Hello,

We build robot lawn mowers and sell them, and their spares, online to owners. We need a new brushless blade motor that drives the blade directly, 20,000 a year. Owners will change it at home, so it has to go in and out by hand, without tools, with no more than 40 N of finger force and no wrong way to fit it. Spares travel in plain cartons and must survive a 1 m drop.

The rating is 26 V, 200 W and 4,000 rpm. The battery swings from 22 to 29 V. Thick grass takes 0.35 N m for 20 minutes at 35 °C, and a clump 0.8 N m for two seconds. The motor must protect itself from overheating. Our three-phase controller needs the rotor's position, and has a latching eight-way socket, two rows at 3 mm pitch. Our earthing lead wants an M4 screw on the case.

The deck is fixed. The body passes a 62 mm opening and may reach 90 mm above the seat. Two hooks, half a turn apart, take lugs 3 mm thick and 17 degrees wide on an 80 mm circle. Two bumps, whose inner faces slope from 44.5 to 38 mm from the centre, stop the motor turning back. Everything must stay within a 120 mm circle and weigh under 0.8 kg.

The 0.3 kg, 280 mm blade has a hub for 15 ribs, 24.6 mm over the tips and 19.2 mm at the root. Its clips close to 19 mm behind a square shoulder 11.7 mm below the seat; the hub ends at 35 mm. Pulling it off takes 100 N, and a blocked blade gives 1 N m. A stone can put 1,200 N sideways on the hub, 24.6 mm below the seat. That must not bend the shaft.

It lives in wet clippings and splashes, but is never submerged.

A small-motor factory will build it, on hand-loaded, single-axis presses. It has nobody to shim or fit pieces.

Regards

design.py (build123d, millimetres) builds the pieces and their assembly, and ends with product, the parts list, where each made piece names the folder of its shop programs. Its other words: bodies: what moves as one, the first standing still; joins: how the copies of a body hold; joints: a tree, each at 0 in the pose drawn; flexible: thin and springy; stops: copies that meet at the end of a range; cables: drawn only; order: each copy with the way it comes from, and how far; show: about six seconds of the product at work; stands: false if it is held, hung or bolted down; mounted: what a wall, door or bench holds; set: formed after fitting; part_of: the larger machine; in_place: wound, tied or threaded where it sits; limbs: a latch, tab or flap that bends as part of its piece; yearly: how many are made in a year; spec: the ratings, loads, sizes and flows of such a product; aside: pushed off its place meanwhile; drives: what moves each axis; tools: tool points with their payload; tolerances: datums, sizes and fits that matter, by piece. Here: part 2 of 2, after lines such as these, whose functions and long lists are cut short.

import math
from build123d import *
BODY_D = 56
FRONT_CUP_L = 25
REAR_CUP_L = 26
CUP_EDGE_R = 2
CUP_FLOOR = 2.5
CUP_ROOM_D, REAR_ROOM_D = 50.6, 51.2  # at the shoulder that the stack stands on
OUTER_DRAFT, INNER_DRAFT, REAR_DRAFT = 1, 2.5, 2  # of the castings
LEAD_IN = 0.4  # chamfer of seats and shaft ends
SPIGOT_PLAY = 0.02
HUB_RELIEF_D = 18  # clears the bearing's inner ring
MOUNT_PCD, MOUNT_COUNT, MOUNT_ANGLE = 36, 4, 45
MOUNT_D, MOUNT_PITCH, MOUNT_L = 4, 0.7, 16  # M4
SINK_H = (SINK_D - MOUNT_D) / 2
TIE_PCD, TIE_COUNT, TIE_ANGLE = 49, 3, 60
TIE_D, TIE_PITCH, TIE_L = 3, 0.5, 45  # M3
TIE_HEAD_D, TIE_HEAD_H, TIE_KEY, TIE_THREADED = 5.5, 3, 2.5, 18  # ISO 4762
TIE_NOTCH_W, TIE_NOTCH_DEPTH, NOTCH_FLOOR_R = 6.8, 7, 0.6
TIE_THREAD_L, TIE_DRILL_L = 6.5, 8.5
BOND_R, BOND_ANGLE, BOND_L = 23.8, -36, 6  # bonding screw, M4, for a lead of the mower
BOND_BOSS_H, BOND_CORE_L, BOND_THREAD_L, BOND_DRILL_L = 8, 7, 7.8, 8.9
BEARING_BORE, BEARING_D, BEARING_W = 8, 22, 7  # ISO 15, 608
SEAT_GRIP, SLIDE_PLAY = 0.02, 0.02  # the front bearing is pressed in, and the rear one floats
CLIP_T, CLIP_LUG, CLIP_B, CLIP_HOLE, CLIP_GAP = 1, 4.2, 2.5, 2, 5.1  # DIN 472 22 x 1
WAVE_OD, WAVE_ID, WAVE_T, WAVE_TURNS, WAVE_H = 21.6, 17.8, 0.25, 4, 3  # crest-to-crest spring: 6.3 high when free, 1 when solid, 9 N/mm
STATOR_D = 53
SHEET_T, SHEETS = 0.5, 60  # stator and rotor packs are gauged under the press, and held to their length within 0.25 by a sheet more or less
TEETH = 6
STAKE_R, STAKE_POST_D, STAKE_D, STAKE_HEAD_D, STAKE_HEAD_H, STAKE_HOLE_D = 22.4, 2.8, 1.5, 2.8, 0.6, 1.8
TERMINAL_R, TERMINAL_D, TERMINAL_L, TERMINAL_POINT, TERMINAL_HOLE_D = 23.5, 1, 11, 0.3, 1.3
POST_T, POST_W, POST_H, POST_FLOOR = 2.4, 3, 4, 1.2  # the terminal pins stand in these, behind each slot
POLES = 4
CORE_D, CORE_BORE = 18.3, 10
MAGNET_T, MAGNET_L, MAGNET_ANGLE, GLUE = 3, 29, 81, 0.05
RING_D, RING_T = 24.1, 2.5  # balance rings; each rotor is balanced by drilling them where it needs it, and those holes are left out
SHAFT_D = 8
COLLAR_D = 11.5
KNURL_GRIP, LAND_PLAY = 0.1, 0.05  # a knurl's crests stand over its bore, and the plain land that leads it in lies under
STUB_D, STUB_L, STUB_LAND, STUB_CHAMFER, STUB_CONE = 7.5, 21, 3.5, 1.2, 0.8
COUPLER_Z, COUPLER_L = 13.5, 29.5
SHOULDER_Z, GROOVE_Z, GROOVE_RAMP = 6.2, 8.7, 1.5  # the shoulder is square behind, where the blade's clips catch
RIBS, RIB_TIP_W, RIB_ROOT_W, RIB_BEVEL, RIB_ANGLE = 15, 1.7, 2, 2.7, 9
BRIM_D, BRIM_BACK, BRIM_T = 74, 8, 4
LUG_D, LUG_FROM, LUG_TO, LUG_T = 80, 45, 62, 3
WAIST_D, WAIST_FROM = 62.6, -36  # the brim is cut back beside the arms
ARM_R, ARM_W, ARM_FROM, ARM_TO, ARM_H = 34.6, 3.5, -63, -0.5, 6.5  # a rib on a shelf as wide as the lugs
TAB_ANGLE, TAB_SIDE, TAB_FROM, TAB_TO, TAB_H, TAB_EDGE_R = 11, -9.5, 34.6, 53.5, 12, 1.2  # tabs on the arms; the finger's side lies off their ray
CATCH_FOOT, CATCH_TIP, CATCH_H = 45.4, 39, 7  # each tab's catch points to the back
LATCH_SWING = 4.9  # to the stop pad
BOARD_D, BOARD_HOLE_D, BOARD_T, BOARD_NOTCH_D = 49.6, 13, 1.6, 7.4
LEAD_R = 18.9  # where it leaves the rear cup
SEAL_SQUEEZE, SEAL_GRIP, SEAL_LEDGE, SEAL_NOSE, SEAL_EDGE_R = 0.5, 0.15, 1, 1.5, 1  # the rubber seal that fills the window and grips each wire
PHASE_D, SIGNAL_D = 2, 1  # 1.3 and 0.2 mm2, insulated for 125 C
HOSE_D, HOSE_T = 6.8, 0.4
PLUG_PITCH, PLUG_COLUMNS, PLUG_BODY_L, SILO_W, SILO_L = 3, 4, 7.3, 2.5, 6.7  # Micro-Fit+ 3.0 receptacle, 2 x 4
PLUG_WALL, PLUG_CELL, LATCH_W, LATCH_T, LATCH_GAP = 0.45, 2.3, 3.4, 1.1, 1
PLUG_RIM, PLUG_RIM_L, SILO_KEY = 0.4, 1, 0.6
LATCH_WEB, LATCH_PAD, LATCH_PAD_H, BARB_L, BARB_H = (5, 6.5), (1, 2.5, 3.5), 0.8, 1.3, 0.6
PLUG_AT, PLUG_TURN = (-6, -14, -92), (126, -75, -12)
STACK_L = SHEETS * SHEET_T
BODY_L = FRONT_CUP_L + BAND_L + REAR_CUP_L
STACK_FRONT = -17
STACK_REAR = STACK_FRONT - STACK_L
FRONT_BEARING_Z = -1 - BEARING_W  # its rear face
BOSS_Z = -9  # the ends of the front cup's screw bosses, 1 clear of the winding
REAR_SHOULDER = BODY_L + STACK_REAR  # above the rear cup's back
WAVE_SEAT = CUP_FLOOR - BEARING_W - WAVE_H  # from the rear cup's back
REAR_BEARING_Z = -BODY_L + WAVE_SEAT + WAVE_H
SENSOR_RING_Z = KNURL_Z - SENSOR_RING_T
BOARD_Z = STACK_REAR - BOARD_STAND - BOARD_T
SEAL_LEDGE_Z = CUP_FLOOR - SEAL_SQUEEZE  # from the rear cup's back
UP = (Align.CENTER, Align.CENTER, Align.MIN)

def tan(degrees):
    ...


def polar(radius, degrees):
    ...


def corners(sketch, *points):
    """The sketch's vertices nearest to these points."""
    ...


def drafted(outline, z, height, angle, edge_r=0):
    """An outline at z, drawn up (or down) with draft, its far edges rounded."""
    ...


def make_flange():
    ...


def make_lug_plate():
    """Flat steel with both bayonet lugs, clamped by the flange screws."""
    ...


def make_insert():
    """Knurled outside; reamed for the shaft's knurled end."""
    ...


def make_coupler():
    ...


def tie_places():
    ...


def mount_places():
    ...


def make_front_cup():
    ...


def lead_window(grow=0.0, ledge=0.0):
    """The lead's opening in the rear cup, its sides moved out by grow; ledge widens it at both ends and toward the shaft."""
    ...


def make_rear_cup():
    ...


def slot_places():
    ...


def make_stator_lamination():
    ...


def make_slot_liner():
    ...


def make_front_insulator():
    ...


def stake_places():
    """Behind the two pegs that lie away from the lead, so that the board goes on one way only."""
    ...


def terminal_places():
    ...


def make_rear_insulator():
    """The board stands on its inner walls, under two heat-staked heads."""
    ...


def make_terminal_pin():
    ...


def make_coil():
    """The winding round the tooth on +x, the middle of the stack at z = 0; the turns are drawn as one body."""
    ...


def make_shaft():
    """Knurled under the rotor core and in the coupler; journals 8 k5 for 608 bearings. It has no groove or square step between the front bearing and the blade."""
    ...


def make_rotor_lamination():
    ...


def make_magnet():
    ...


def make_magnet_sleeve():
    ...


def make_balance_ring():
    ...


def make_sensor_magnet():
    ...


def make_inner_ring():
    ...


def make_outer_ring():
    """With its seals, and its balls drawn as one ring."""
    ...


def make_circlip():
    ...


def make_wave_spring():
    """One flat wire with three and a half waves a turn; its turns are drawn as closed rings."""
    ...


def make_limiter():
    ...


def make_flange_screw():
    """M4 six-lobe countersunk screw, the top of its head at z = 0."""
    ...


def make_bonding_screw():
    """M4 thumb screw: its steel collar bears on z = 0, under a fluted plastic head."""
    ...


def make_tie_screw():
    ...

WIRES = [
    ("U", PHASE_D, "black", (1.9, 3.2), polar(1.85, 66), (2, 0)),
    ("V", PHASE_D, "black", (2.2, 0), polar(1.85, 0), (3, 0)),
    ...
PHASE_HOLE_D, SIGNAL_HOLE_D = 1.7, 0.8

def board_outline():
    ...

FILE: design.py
def make_board():
    with BuildPart() as board:
        extrude(board_outline(), BOARD_T)
        with stake_places():
            Hole(STAKE_HOLE_D / 2)
        with terminal_places():
            Hole(TERMINAL_HOLE_D / 2)
        for _, d, _, pad, _, _ in WIRES:
            with Locations((LEAD_R + pad[0], pad[1])):
                Hole((PHASE_HOLE_D if d == PHASE_D else SIGNAL_HOLE_D) / 2)
    return board.part


def lead_seal_body():
    """The cup's back is z = 0. It is drawn unsqueezed. The ledge is pinched between board and floor, so that the lead can be neither pushed in nor pulled out."""
    grow = SEAL_SQUEEZE + SEAL_LEDGE_Z * tan(INNER_DRAFT)
    with BuildPart() as seal:
        add(drafted(lead_window(grow, SEAL_LEDGE), SEAL_LEDGE_Z, BOARD_Z + BODY_L - SEAL_LEDGE_Z, INNER_DRAFT))
        add(drafted(lead_window(grow), SEAL_LEDGE_Z, -SEAL_LEDGE_Z - SEAL_NOSE, INNER_DRAFT, SEAL_EDGE_R))
    return seal.part


def make_lead_seal():
    """Its holes are drawn as the wires stretch them."""
    with BuildPart() as seal:
        add(lead_seal_body())
        for _, d, _, pad, _, _ in WIRES:
            with Locations((LEAD_R + pad[0], pad[1])):
                Hole(d / 2)
    return seal.part


def plug_cell(column, row):
    return (column - (PLUG_COLUMNS - 1) / 2) * PLUG_PITCH, (row - 0.5) * PLUG_PITCH


def make_plug():
    """The wires enter at z = 0, the keyed silos point to +z, and the latch lies on +y."""
    cells = [plug_cell(column, row) for column in range(PLUG_COLUMNS) for row in (0, 1)]
    width, side = PLUG_COLUMNS * PLUG_PITCH + 2 * PLUG_WALL, PLUG_PITCH + PLUG_WALL
    under, tip = side + LATCH_GAP, PLUG_BODY_L + SILO_L * 0.75
    with BuildPart() as plug:
        Box(width, 2 * side, PLUG_BODY_L, align=UP)
        Box(width + 2 * PLUG_RIM, 2 * (side + PLUG_RIM), PLUG_RIM_L, align=UP)  # rim to grip
        with BuildSketch(Plane.XY.offset(PLUG_BODY_L)) as silos:
            with Locations(*cells):
                Rectangle(SILO_W, SILO_W)
            keyed = [(x + way * SILO_W / 2, y - SILO_W / 2) for k, (x, y) in enumerate(cells) if k in (1, 2, 4, 7) for way in (1, -1)]
            chamfer(corners(silos, *keyed), SILO_KEY)
            with Locations(*cells):
                Rectangle(SILO_W / 2, SILO_W / 2, mode=Mode.SUBTRACT)
        extrude(amount=SILO_L)
        with Locations(*cells):
            Box(PLUG_CELL, PLUG_CELL, PLUG_BODY_L / 2, align=UP, mode=Mode.SUBTRACT)  # down to the crimped contacts
        with BuildSketch(Plane.YZ):
            over, pad = under + LATCH_T, under + LATCH_T + LATCH_PAD_H
            Polygon((side, LATCH_WEB[0]), (under, LATCH_WEB[0]), (under, LATCH_PAD[0]), (pad, LATCH_PAD[0]), (pad, LATCH_PAD[1]), (over, LATCH_PAD[2]), (over, tip), (under + BARB_H / 2, tip),
                    (under - BARB_H, tip - BARB_L), (under, tip - BARB_L), (under, LATCH_WEB[1]), (side, LATCH_WEB[1]), align=None)
        extrude(amount=LATCH_W / 2, both=True)
    return plug.part


PLUG_PLACE = Location(PLUG_AT, PLUG_TURN)
PLUG_WAY = Plane(PLUG_PLACE).z_dir
LEAD_OUT = Vector(22, -2, -78)  # the wires gather from the seal to here
LEAD_LOOP, LEAD_STIFF = [(15.5, 5.5, -87), (12, -7, -101)], 10  # control points of the slack loop, and the length of its end tangents
FAN_L = 8  # the wires spread from the sleeve to the plug


def lead_path():
    """The bundle's middle, from where the wires have gathered to where they spread."""
    end = Vector(PLUG_AT) - PLUG_WAY * FAN_L
    return Edge.make_bezier(LEAD_OUT, LEAD_OUT - Vector(0, 0, LEAD_STIFF), *LEAD_LOOP, end - PLUG_WAY * LEAD_STIFF, end)


def make_lead_sleeve():
    path = lead_path()
    with BuildPart() as sleeve:
        with BuildSketch(Plane(path @ 0, z_dir=path % 0)):
            Circle(HOSE_D / 2)
            Circle(HOSE_D / 2 - HOSE_T, mode=Mode.SUBTRACT)
        sweep(path=path)
    return sleeve.part


REST_FRONT = (BRIM_BACK, BRIM_D / 2)
REST_REAR = (-BODY_L + CUP_EDGE_R, BODY_D / 2 - (REAR_CUP_L - CUP_EDGE_R) * tan(OUTER_DRAFT))
TILT = math.atan2(REST_FRONT[1] - REST_REAR[1], REST_FRONT[0] - REST_REAR[0])
POSE = Pos(0, 0, REST_FRONT[1] * math.cos(TILT) - REST_FRONT[0] * math.sin(TILT)) * Rot(90 - math.degrees(TILT), 0, 0)


def on_axis(z, turn=0):
    return POSE * Pos(0, 0, z) * Rot(0, 0, turn)


def at(x, y, z):
    return list((POSE * Pos(x, y, z)).position)


def way(x, y, z):
    return list(Vector(at(x, y, z)) - POSE.position)


if __name__ == "__main__":
    stator_sheet, rotor_sheet, coil, magnet = make_stator_lamination(), make_rotor_lamination(), make_coil(), make_magnet()
    inner_ring, outer_ring, balance_ring = make_inner_ring(), make_outer_ring(), make_balance_ring()
    flange_screw, tie_screw, limiter = make_flange_screw(), make_tie_screw(), make_limiter()
    liner, terminal_pin = make_slot_liner(), make_terminal_pin()
    assembly = Compound(children=[
        on_axis(0) * make_front_cup(),  # Front cup-1
        on_axis(-BODY_L) * make_rear_cup(),  # Rear cup-1
        on_axis(0) * make_flange(),  # Flange-1
        on_axis(BRIM_BACK) * make_lug_plate(),  # Lug plate-1
        *[on_axis(0) * place * limiter for place in mount_places()],  # Compression limiter
        *[on_axis(BRIM_BACK + LUG_T) * place * flange_screw for place in mount_places()],  # Flange screw
        *[on_axis(-TIE_NOTCH_DEPTH) * place * tie_screw for place in tie_places()],  # Tie screw
        on_axis(-BODY_L - BOND_BOSS_H, BOND_ANGLE) * Pos(BOND_R, 0) * Rot(180, 0, 0) * make_bonding_screw(),  # Bonding screw-1
        *[on_axis(STACK_REAR + k * SHEET_T) * stator_sheet for k in range(SHEETS)],  # Stator lamination
        *[on_axis(STACK_REAR) * place * liner for place in slot_places()],  # Slot liner
        on_axis(STACK_FRONT) * make_front_insulator(),  # Front insulator-1
        on_axis(STACK_REAR) * Rot(180, 0, 0) * make_rear_insulator(),  # Rear insulator-1
        *[on_axis(STACK_REAR - POST_FLOOR - TERMINAL_L) * place * terminal_pin for place in terminal_places()],  # Terminal pin
        *[on_axis(STACK_REAR + STACK_L / 2, 360 / TEETH * k) * coil for k in range(TEETH)],  # Stator coil
        on_axis(BOARD_Z) * make_board(),  # Hall sensor board-1
        on_axis(0) * make_shaft(),  # Shaft-1
        *[on_axis(STACK_FRONT - (k + 1) * SHEET_T) * rotor_sheet for k in range(SHEETS)],  # Rotor lamination
        *[on_axis(z) * balance_ring for z in (STACK_FRONT, STACK_REAR - RING_T)],  # Balance ring
        *[on_axis(STACK_FRONT - GLUE - MAGNET_L, 360 / POLES * k) * magnet for k in range(POLES)],  # Rotor magnet
        on_axis(STACK_REAR - RING_T / 2) * make_magnet_sleeve(),  # Magnet sleeve-1
        on_axis(SENSOR_RING_Z) * make_sensor_magnet(),  # Sensor magnet-1
        *[on_axis(z) * inner_ring for z in (FRONT_BEARING_Z, REAR_BEARING_Z)],  # Bearing inner ring
        *[on_axis(z) * outer_ring for z in (FRONT_BEARING_Z, REAR_BEARING_Z)],  # Bearing outer ring
        on_axis(FRONT_BEARING_Z - CLIP_T) * make_circlip(),  # Circlip-1
        on_axis(REAR_BEARING_Z - WAVE_H) * make_wave_spring(),  # Wave spring-1
        on_axis(COUPLER_Z) * make_insert(),  # Coupler insert-1
        on_axis(COUPLER_Z, RIB_ANGLE) * make_coupler(),  # Coupler-1
        on_axis(-BODY_L) * make_lead_seal(),  # Lead seal-1
        on_axis(0) * make_lead_sleeve(),  # Lead sleeve-1
        POSE * PLUG_PLACE * make_plug(),  # Plug-1
    ])


def copies(name, count):
    return [f"{name}-{k + 1}" for k in range(count)]


def wire(diameter, colour, pad, place, cell):
    """From its pad on the board, through seal and sleeve, to its contact in the plug."""
    back, path, across = (0, 0, -1), lead_path(), Vector(1, 0, 0)
    through = [((LEAD_R + pad[0], pad[1], z), back) for z in (BOARD_Z, -BODY_L - SEAL_NOSE)]
    for k in range(13):
        ahead = path % (k / 12)
        across = (across - ahead * across.dot(ahead)).normalized()
        through.append((path @ (k / 12) + across * place[0] + across.cross(ahead) * place[1], ahead))
    through += [((PLUG_PLACE * Pos(*plug_cell(*cell), z)).position, PLUG_WAY) for z in (0, PLUG_BODY_L / 2)]
    return {"d": diameter, "finish": f"{colour} plastic", "through": [["frame", at(*point), way(*heading)] for point, heading in through]}


def latch(name, side):
    """An arm with its tab, which curls inward when the tab is pinched toward the rigid one beside it."""
    root = polar(side * (ARM_R + ARM_W / 2), WAIST_FROM)
    box = [[side * (WAIST_D / 2 + 0.3), side * -LUG_D / 3, BRIM_BACK - CATCH_H - 1], [side * (TAB_TO + 2), side * 8.5, BRIM_BACK + TAB_H + 1]]
    return {"name": name, "of": "Flange-1", "box": [list(map(min, *box)), list(map(max, *box))], "at": at(*root, BRIM_BACK + ARM_H / 2), "axis": FORWARD, "range": [0, LATCH_SWING]}


def put(names, direction, travel):
    return {"put": [names] if isinstance(names, str) else names, "from": direction, "travel": travel}


def male(diameter, pitch, start, length):
    return [{"male": True, "d": diameter, "pitch": pitch, "from": [0, 0, start], "to": [0, 0, start - length]}]


def female(diameter, pitch, places, start, end):
    return [{"male": False, "d": diameter, "pitch": pitch, "from": [x, y, start], "to": [x, y, end]} for x, y in places]


FORWARD, BACKWARD = way(0, 0, 1), way(0, 0, -1)
STATOR_SHEETS, ROTOR_SHEETS = copies("Stator lamination", SHEETS), copies("Rotor lamination", SHEETS)
COILS, MAGNETS = copies("Stator coil", TEETH), copies("Rotor magnet", POLES)
LINERS, TERMINALS, LIMITERS = copies("Slot liner", TEETH), copies("Terminal pin", TEETH), copies("Compression limiter", MOUNT_COUNT)
MOUNT_HOLES = [polar(MOUNT_PCD / 2, MOUNT_ANGLE + 360 / MOUNT_COUNT * k) for k in range(MOUNT_COUNT)]
TIE_HOLES = [polar(TIE_PCD / 2, TIE_ANGLE + 360 / TIE_COUNT * k) for k in range(TIE_COUNT)]
BOND_HOLE = polar(BOND_R, BOND_ANGLE)

product = {
    "name": "Robot lawn mower brushless blade motor",
    "yearly": 20000,
    "part_of": "robot lawn mower",
    "stands": False,
    "mounted": ["Flange-1"],
    "pieces": {
        "Front cup": {"folder": "front_cup", "material": "aluminium A380", "finish": "#a19ea3 cast aluminium", "threads": female(MOUNT_D, MOUNT_PITCH, MOUNT_HOLES, 0, BOSS_Z)},
        "Rear cup": {"folder": "rear_cup", "material": "aluminium A380", "finish": "#a19ea3 cast aluminium",
                     "threads": female(TIE_D, TIE_PITCH, TIE_HOLES, REAR_SHOULDER, REAR_SHOULDER - TIE_THREAD_L) + female(MOUNT_D, MOUNT_PITCH, [BOND_HOLE], -BOND_BOSS_H, BOND_THREAD_L - BOND_BOSS_H)},
        "Flange": {"folder": "flange", "material": "acetal (POM)", "finish": "#f2f2fa plastic"},
        "Lug plate": {"folder": "lug_plate", "material": "steel S500MC", "finish": "zinc steel"},
        "Compression limiter": {"bought": "compression limiter for M4, knurled steel sleeve 4.5 x 6.5 x 8", "material": "steel", "finish": "zinc steel", "grams": 1.1},
        "Flange screw": {"bought": "six-lobe countersunk screw M4x16 to ISO 14581, 8.8, thread lock", "material": "steel", "finish": "zinc steel", "grams": 1.6,
                         "threads": male(MOUNT_D, MOUNT_PITCH, -SINK_H, MOUNT_L - SINK_H)},
        "Bonding screw": {"bought": "thumb screw M4x6, steel with collar 8 x 2, head 12 mm across of glass-filled polyamide", "material": "steel", "finish": "black plastic", "grams": 2.5,
                          "threads": male(MOUNT_D, MOUNT_PITCH, 0, BOND_L)},
        "Tie screw": {"bought": "socket head cap screw M3x45 to ISO 4762, 8.8, thread lock", "material": "steel", "finish": "zinc steel", "grams": 2.7,
                      "threads": male(TIE_D, TIE_PITCH, TIE_THREADED - TIE_L, TIE_THREADED)},  # tightened to 0.8 N m, the three clamp the stack between the cups with about 4 kN
        "Stator lamination": {"folder": "stator_lamination", "material": "electrical steel M400-50A", "finish": "#45464e steel"},
        "Slot liner": {"bought": "aramid slot insulation paper 0.25 x 30, class 220, folded from the reel", "material": "aramid paper", "finish": "#e6dcb4 plastic", "grams": 0.25, "flexible": True},
        "Front insulator": {"folder": "front_insulator", "material": "PA6-GF30 V0", "finish": "#e8e0c8 plastic"},
        "Rear insulator": {"folder": "rear_insulator", "material": "PA6-GF30 V0", "finish": "#e8e0c8 plastic", "set": True},
        "Terminal pin": {"bought": "bobbin terminal pin 1 x 11, knurled foot, tinned brass", "material": "brass C260", "finish": "tin", "grams": 0.07},
        "Stator coil": {"bought": "enamelled copper winding wire 0.53 mm, class 180, solderable, 7.5 m (80 turns, 0.59 ohm)", "material": "copper", "finish": "copper", "grams": 15},
        "Hall sensor board": {"folder": "sensor_board", "material": "FR4", "finish": "green plastic"},
        "Shaft": {"folder": "shaft", "material": "stainless steel 420", "finish": "#6b625e steel"},
        "Rotor lamination": {"folder": "rotor_lamination", "material": "electrical steel M400-50A", "finish": "#45464e steel"},
        "Balance ring": {"folder": "balance_ring", "material": "brass C260", "finish": "brass"},
        "Rotor magnet": {"bought": "neodymium arc magnet N42SH, R9.2 x 3 x 29, 81 degrees, nickel-plated", "material": "neodymium", "finish": "nickel", "grams": 9.9},
        "Magnet sleeve": {"folder": "magnet_sleeve", "material": "stainless steel 304", "finish": "stainless steel"},
        "Sensor magnet": {"bought": "bonded neodymium ring magnet 24 x 10.1 x 4, epoxy-coated", "material": "neodymium", "finish": "#303030 plastic", "grams": 8.9},
        "Bearing inner ring": {"bought": "BEARING 608-2RS C3", "material": "bearing steel 100Cr6", "finish": "bright steel", "grams": 3.5},
        "Bearing outer ring": {"bought": "BEARING 608-2RS C3", "material": "bearing steel 100Cr6", "finish": "bright steel", "grams": 8.5},
        "Circlip": {"bought": "bore circlip DIN 472 22 x 1, groove 23 x 1.1", "material": "spring steel", "finish": "blackened spring steel", "grams": 1.0, "flexible": True},
        "Wave spring": {"bought": "crest-to-crest wave spring for bearing 608, 21.6 x 17.8 x 0.25, four turns, free height 6.3, 30 N at 3", "material": "stainless spring steel 301", "finish": "bright steel", "grams": 0.9, "flexible": True},
        "Coupler insert": {"folder": "coupler_insert", "material": "brass C360", "finish": "brass"},
        "Coupler": {"folder": "coupler", "material": "PA6-GF30", "finish": "#25262c plastic"},
        "Lead seal": {"folder": "lead_seal", "material": "rubber EPDM", "finish": "black rubber"},
        "Lead sleeve": {"bought": "insulating sleeving 6 x 0.4, PVC for 105 C", "material": "PVC", "finish": "#3c3d48 plastic", "grams": 0.5, "flexible": True},
        "Plug": {"bought": "plug, Micro-Fit+ 3.0 receptacle 2 x 4 with latch and high-current crimp contacts, 13 A continuous, 105 C", "material": "PA6", "finish": "black plastic", "grams": 1.6},
    },
    "bodies": {
        "frame": ["Front cup-1"],
        "rotor": ["Shaft-1", *ROTOR_SHEETS, *MAGNETS, *copies("Balance ring", 2), "Magnet sleeve-1", "Sensor magnet-1", *copies("Bearing inner ring", 2), "Coupler insert-1", "Coupler-1"],
    },
    "joins": [
        *[[a, b, "weld"] for a, b in zip(STATOR_SHEETS, STATOR_SHEETS[1:])],  # two laser seams along the stack
        ["Front insulator-1", STATOR_SHEETS[-1], "glue"], ["Rear insulator-1", STATOR_SHEETS[0], "glue"],  # the coils hold them on the stack, and the varnish bonds them
        *[[liner, STATOR_SHEETS[SHEETS // 2], "glue"] for liner in LINERS],
        *[[coil, end, "tie"] for coil in COILS for end in ("Front insulator-1", "Rear insulator-1")],  # wound round them
        *[[pin, "Rear insulator-1", "press"] for pin in TERMINALS],
        *[[coil, TERMINALS[k - side], "solder"] for k, coil in enumerate(COILS) for side in (0, 1)],
        *[[pin, "Hall sensor board-1", "solder"] for pin in TERMINALS],
        ["Rear insulator-1", "Hall sensor board-1", "stake"],
        *[[part, "Shaft-1", "press"] for part in (*ROTOR_SHEETS, *copies("Balance ring", 2), *copies("Bearing inner ring", 2), "Coupler insert-1")],  # the front inner ring also with retaining compound, which holds 2 kN along the shaft
        *[[magnet, "Magnet sleeve-1", "glue"] for magnet in MAGNETS],
        *[[magnet, part, "glue"] for magnet in MAGNETS for part in ("Balance ring-1", ROTOR_SHEETS[SHEETS // 2])],
        ["Sensor magnet-1", "Balance ring-2", "glue"],
        ["Coupler-1", "Coupler insert-1", "overmould"],
        ["Bearing outer ring-1", "Front cup-1", "press"],
        ["Circlip-1", "Front cup-1", "snap"],
        ["Lead seal-1", "Rear cup-1", "press"],
        *[[limiter, "Flange-1", "press"] for limiter in LIMITERS],
    ],
    "joints": [{"name": "blade", "type": "hinge", "on": "frame", "moves": "rotor", "at": at(0, 0, FRONT_BEARING_Z), "axis": FORWARD}],
    # The whole motor turns into the mower's deck by its lugs and arms; the deck is no piece here, so that turn is no joint.
    "limbs": [latch("right latch", 1), latch("left latch", -1)],
    "stops": [{"joint": name, "at": LATCH_SWING, "between": [name, "Flange-1"]} for name in ("right latch", "left latch")],
    # 0.048 N m/A when warm; 0.2 ohm and 0.6 mH between leads. On 26 V it idles at 4,800 rpm when cold, holds the mower's 4,000 rpm with 0.4 N m at 8.6 A, and gives 0.9 N m at 19 A.
    # The 200 W are what it draws at a little over its rated torque. Warm, it then loses 24 W, which pass through the varnished paper liners into the bare stack and the cups (3 to 4.5 K/W to the air).
    # The mower's battery is empty after 23 minutes of that, with the case 65 K warmer and the winding under 130 C; usual mowing loses 8 W. The board's thermal switch stops the motor at 105 C.
    "drives": [{"joint": "blade", "by": ["Stator coil-1", "Rotor magnet-1"], "rated": 0.4, "peak": 0.9, "speed": 24000}],
    "tools": [{"on": "Coupler-1", "at": at(0, 0, COUPLER_Z + COUPLER_L), "payload_kg": 0.3}],  # the mower's 280 mm steel blade, which is no part of this unit
    # Motor rail: the mower's 26 V battery (22 to 29 V) through its three-phase bridge, 8.6 A rated and 19 A for up to 2 s, on wires U, V and W.
    #   They feed three pairs of coils in delta, linked on the sensor board. The bridge also brakes; the mower's stop button and lift sensor cut it.
    #   Each wire and contact conducts two thirds of the time: 7 A rms rated, about half of what the contact bears, and 16 A rms at the peak, which warms it by under 20 K in those 2 s.
    # Sensor rail: 5 V, 25 mA from the mower's controller, on wires +5V and GND, to three Hall latches and the thermal switch; HALL_A, HALL_B and HALL_C go to its inputs.
    #   When it is too hot, the switch holds all three low. No rotor position gives that code, so the bridge stops driving.
    "cables": [wire(*row[1:]) for row in WIRES],
    "order": [
        {"group": "stator", "steps": [
            {"put": [STATOR_SHEETS[0]]},
            *[put(sheet, FORWARD, 5) for sheet in STATOR_SHEETS[1:]],
            put(LINERS, BACKWARD, 35),
            put("Front insulator-1", FORWARD, 10),
            put("Rear insulator-1", BACKWARD, 10),
            put(TERMINALS, BACKWARD, 15),
            *[{"put": [coil], "in_place": "wound"} for coil in COILS]]},  # in one run of wire from pin to pin; the pins are dip-soldered, and the stator is dipped in varnish and baked
        {"group": "rotor", "steps": [
            {"put": ["Shaft-1"]},
            put("Balance ring-1", BACKWARD, 50),
            *[put(sheet, BACKWARD, 50) for sheet in ROTOR_SHEETS],  # stacked in a nest and pressed on as one pack
            put(MAGNETS, BACKWARD, 50),
            put("Balance ring-2", BACKWARD, 25),
            put("Magnet sleeve-1", BACKWARD, 50),
            put("Sensor magnet-1", BACKWARD, 20)]},
        {"group": "coupler", "steps": [{"put": ["Coupler insert-1"]}, put("Coupler-1", FORWARD, 30)]},  # it is moulded round the insert, not pushed on
        {"group": "board", "steps": [{"put": ["Hall sensor board-1"]}, put("Lead seal-1", BACKWARD, 10)]},  # the finished lead is soldered in, clipped to 1 mm and lacquered while the board is loose
        {"group": "rear end", "steps": [{"put": ["Rear cup-1"]}, put("Wave spring-1", FORWARD, 40)]},  # grease holds the spring in its pocket
        {"group": "mount", "steps": [{"put": ["Flange-1"]}, put(LIMITERS, FORWARD, 25)]},
        {"group": "front end", "steps": [{"put": ["Front cup-1"]}, put(["Bearing outer ring-1", "Bearing inner ring-1"], BACKWARD, 30), put("Circlip-1", BACKWARD, 20)]},  # pressed by the outer ring, with the cup's face on the anvil
        {"put": ["@rotor"]},  # the motor is built up on its shaft, which stands in the nest on its bare rear end, so that no ball takes the force of a press
        put("@front end", FORWARD, 60),  # a tube of 8.2 x 10.2 reaches through the cup's shaft hole and presses on the inner ring alone
        put("@coupler", FORWARD, 25),  # pressed before stator, board and rear bearing stand round the anvil; the flange passes over it later
        put("@stator", BACKWARD, 65),  # the work is turned over, and a guide keeps the stack off the magnets until it is in the cup's spigot
        put("@board", BACKWARD, 15),  # onto the six pins, which are soldered from behind and lacquered
        put("Lead sleeve-1", BACKWARD, 20),  # sleeve and plug come with the board, on its wires
        put("Plug-1", way(*PLUG_WAY), 15),
        put(["Bearing outer ring-2", "Bearing inner ring-2"], BACKWARD, 12),  # pressed by the inner ring; the coupler insert's nose stands on the anvil, in line with the shaft
        {**put("@rear end", BACKWARD, 32), "aside": dict.fromkeys(("Lead sleeve-1", "Plug-1"), way(0, 0, -45))},  # the lead is held straight back, through the cup's window
        put(copies("Tie screw", TIE_COUNT), FORWARD, 55),
        put("Bonding screw-1", BACKWARD, 10),
        put("@mount", FORWARD, 40),
        put("Lug plate-1", FORWARD, 40),
        put(copies("Flange screw", MOUNT_COUNT), FORWARD, 40),
    ],
    "show": [
        {"move": {"right latch": LATCH_SWING, "left latch": LATCH_SWING}, "seconds": 0.7},
        {"move": {"right latch": 0, "left latch": 0}, "seconds": 0.5},
        {"move": {"blade": 2160}, "seconds": 5, "steady": True},
    ],
    # The spigots hold the rotor within 0.1 of the stack's middle, and the sleeve runs 0.1 out at most, in 0.5 of air.
    # The wave spring's room is 3 +- 0.6 (stack 0.25, cups 0.05 each, shaft 0.1, bearings 0.15), so it presses with 25 to 35 N.
    "tolerances": {
        "Front cup": {"general": "ISO 2768-mK", "datums": [[0, (STATOR_D + CUP_ROOM_D) / 4, STACK_FRONT], [0, STATOR_D / 2, (STACK_FRONT - FRONT_CUP_L) / 2]],
                      "features": [{"at": [0, 0, (STACK_FRONT - FRONT_CUP_L) / 2], "d": STATOR_D + SPIGOT_PLAY, "size": "JS7"},
                                   {"at": [0, 0, FRONT_BEARING_Z + BEARING_W / 2], "d": BEARING_D - SEAT_GRIP, "size": "JS7", "position": 0.03, "ra": 0.8},  # 22 N7, with a C3 bearing, because the aluminium seat widens when warm
                                   {"at": [0, (BEARING_D + HUB_RELIEF_D) / 4, FRONT_BEARING_Z + BEARING_W], "place": 0.05}]},
        "Rear cup": {"general": "ISO 2768-mK", "datums": [[0, (STATOR_D + REAR_ROOM_D) / 4, REAR_SHOULDER], [0, STATOR_D / 2, (REAR_SHOULDER + REAR_CUP_L) / 2]],
                     "features": [{"at": [0, 0, (REAR_SHOULDER + REAR_CUP_L) / 2], "d": STATOR_D + SPIGOT_PLAY, "size": "JS7"},
                                  {"at": [0, 0, CUP_FLOOR - BEARING_W / 2], "d": BEARING_D + SLIDE_PLAY, "size": "JS7", "position": 0.03, "ra": 0.8},
                                  {"at": [0, (BEARING_D + HUB_RELIEF_D) / 4, WAVE_SEAT], "place": 0.05}]},
        "Stator lamination": {"features": [{"at": [*polar(STATOR_D / 2, 90), SHEET_T / 2], "size": "h10"}]},  # as blanked
        "Shaft": {"general": "ISO 2768-mK", "datums": [[SHAFT_D / 2, 0, FRONT_BEARING_Z + BEARING_W / 2], [(CORE_BORE + COLLAR_D) / 4, 0, FRONT_BEARING_Z]],
                  "features": [*[{"at": [SHAFT_D / 2, 0, z + BEARING_W / 2], "size": [0, 0.007], "ra": 0.4} for z in (FRONT_BEARING_Z, REAR_BEARING_Z)],  # k5, which is +0.001 to +0.007
                               {"at": [CORE_BORE / 2 - LEAD_IN, 0, REAR_BEARING_Z + BEARING_W], "place": 0.1},
                               {"at": [(CORE_BORE + KNURL_GRIP) / 2, 0, STACK_REAR + STACK_L / 2], "size": "js9"},
                               {"at": [(CORE_BORE - LAND_PLAY) / 2, 0, SENSOR_RING_Z], "size": "js9"},
                               {"at": [(STUB_D + KNURL_GRIP) / 2, 0, COUPLER_Z + STUB_L / 2], "size": "js9", "position": 0.05},
                               {"at": [(STUB_D - LAND_PLAY) / 2, 0, COUPLER_Z + STUB_L - (STUB_LAND + STUB_CHAMFER) / 2], "size": "js9"}]},
    },
    "spec": {
        "grams": 740,
        "volts": 26, "watts": 200, "rpm": 4000, "use": "outdoor",
        "loads": [{"joint": "blade", "newton_metres": 1.0},  # a blocked blade
                  {"on": "Coupler-1", "newtons": 100, "way": FORWARD, "at": at(0, 0, COUPLER_Z + SHOULDER_Z)},  # pulling the blade off
                  {"on": "Coupler-1", "newtons": 1200, "way": way(1, 0, 0), "at": at(0, 0, COUPLER_Z + (GROOVE_Z + COUPLER_L) / 2)}],  # a stone stops the blade's tip in 5 ms: 800 MPa in the hardened shaft, and 2 kN that mark the front bearing but don't break it
    },
}
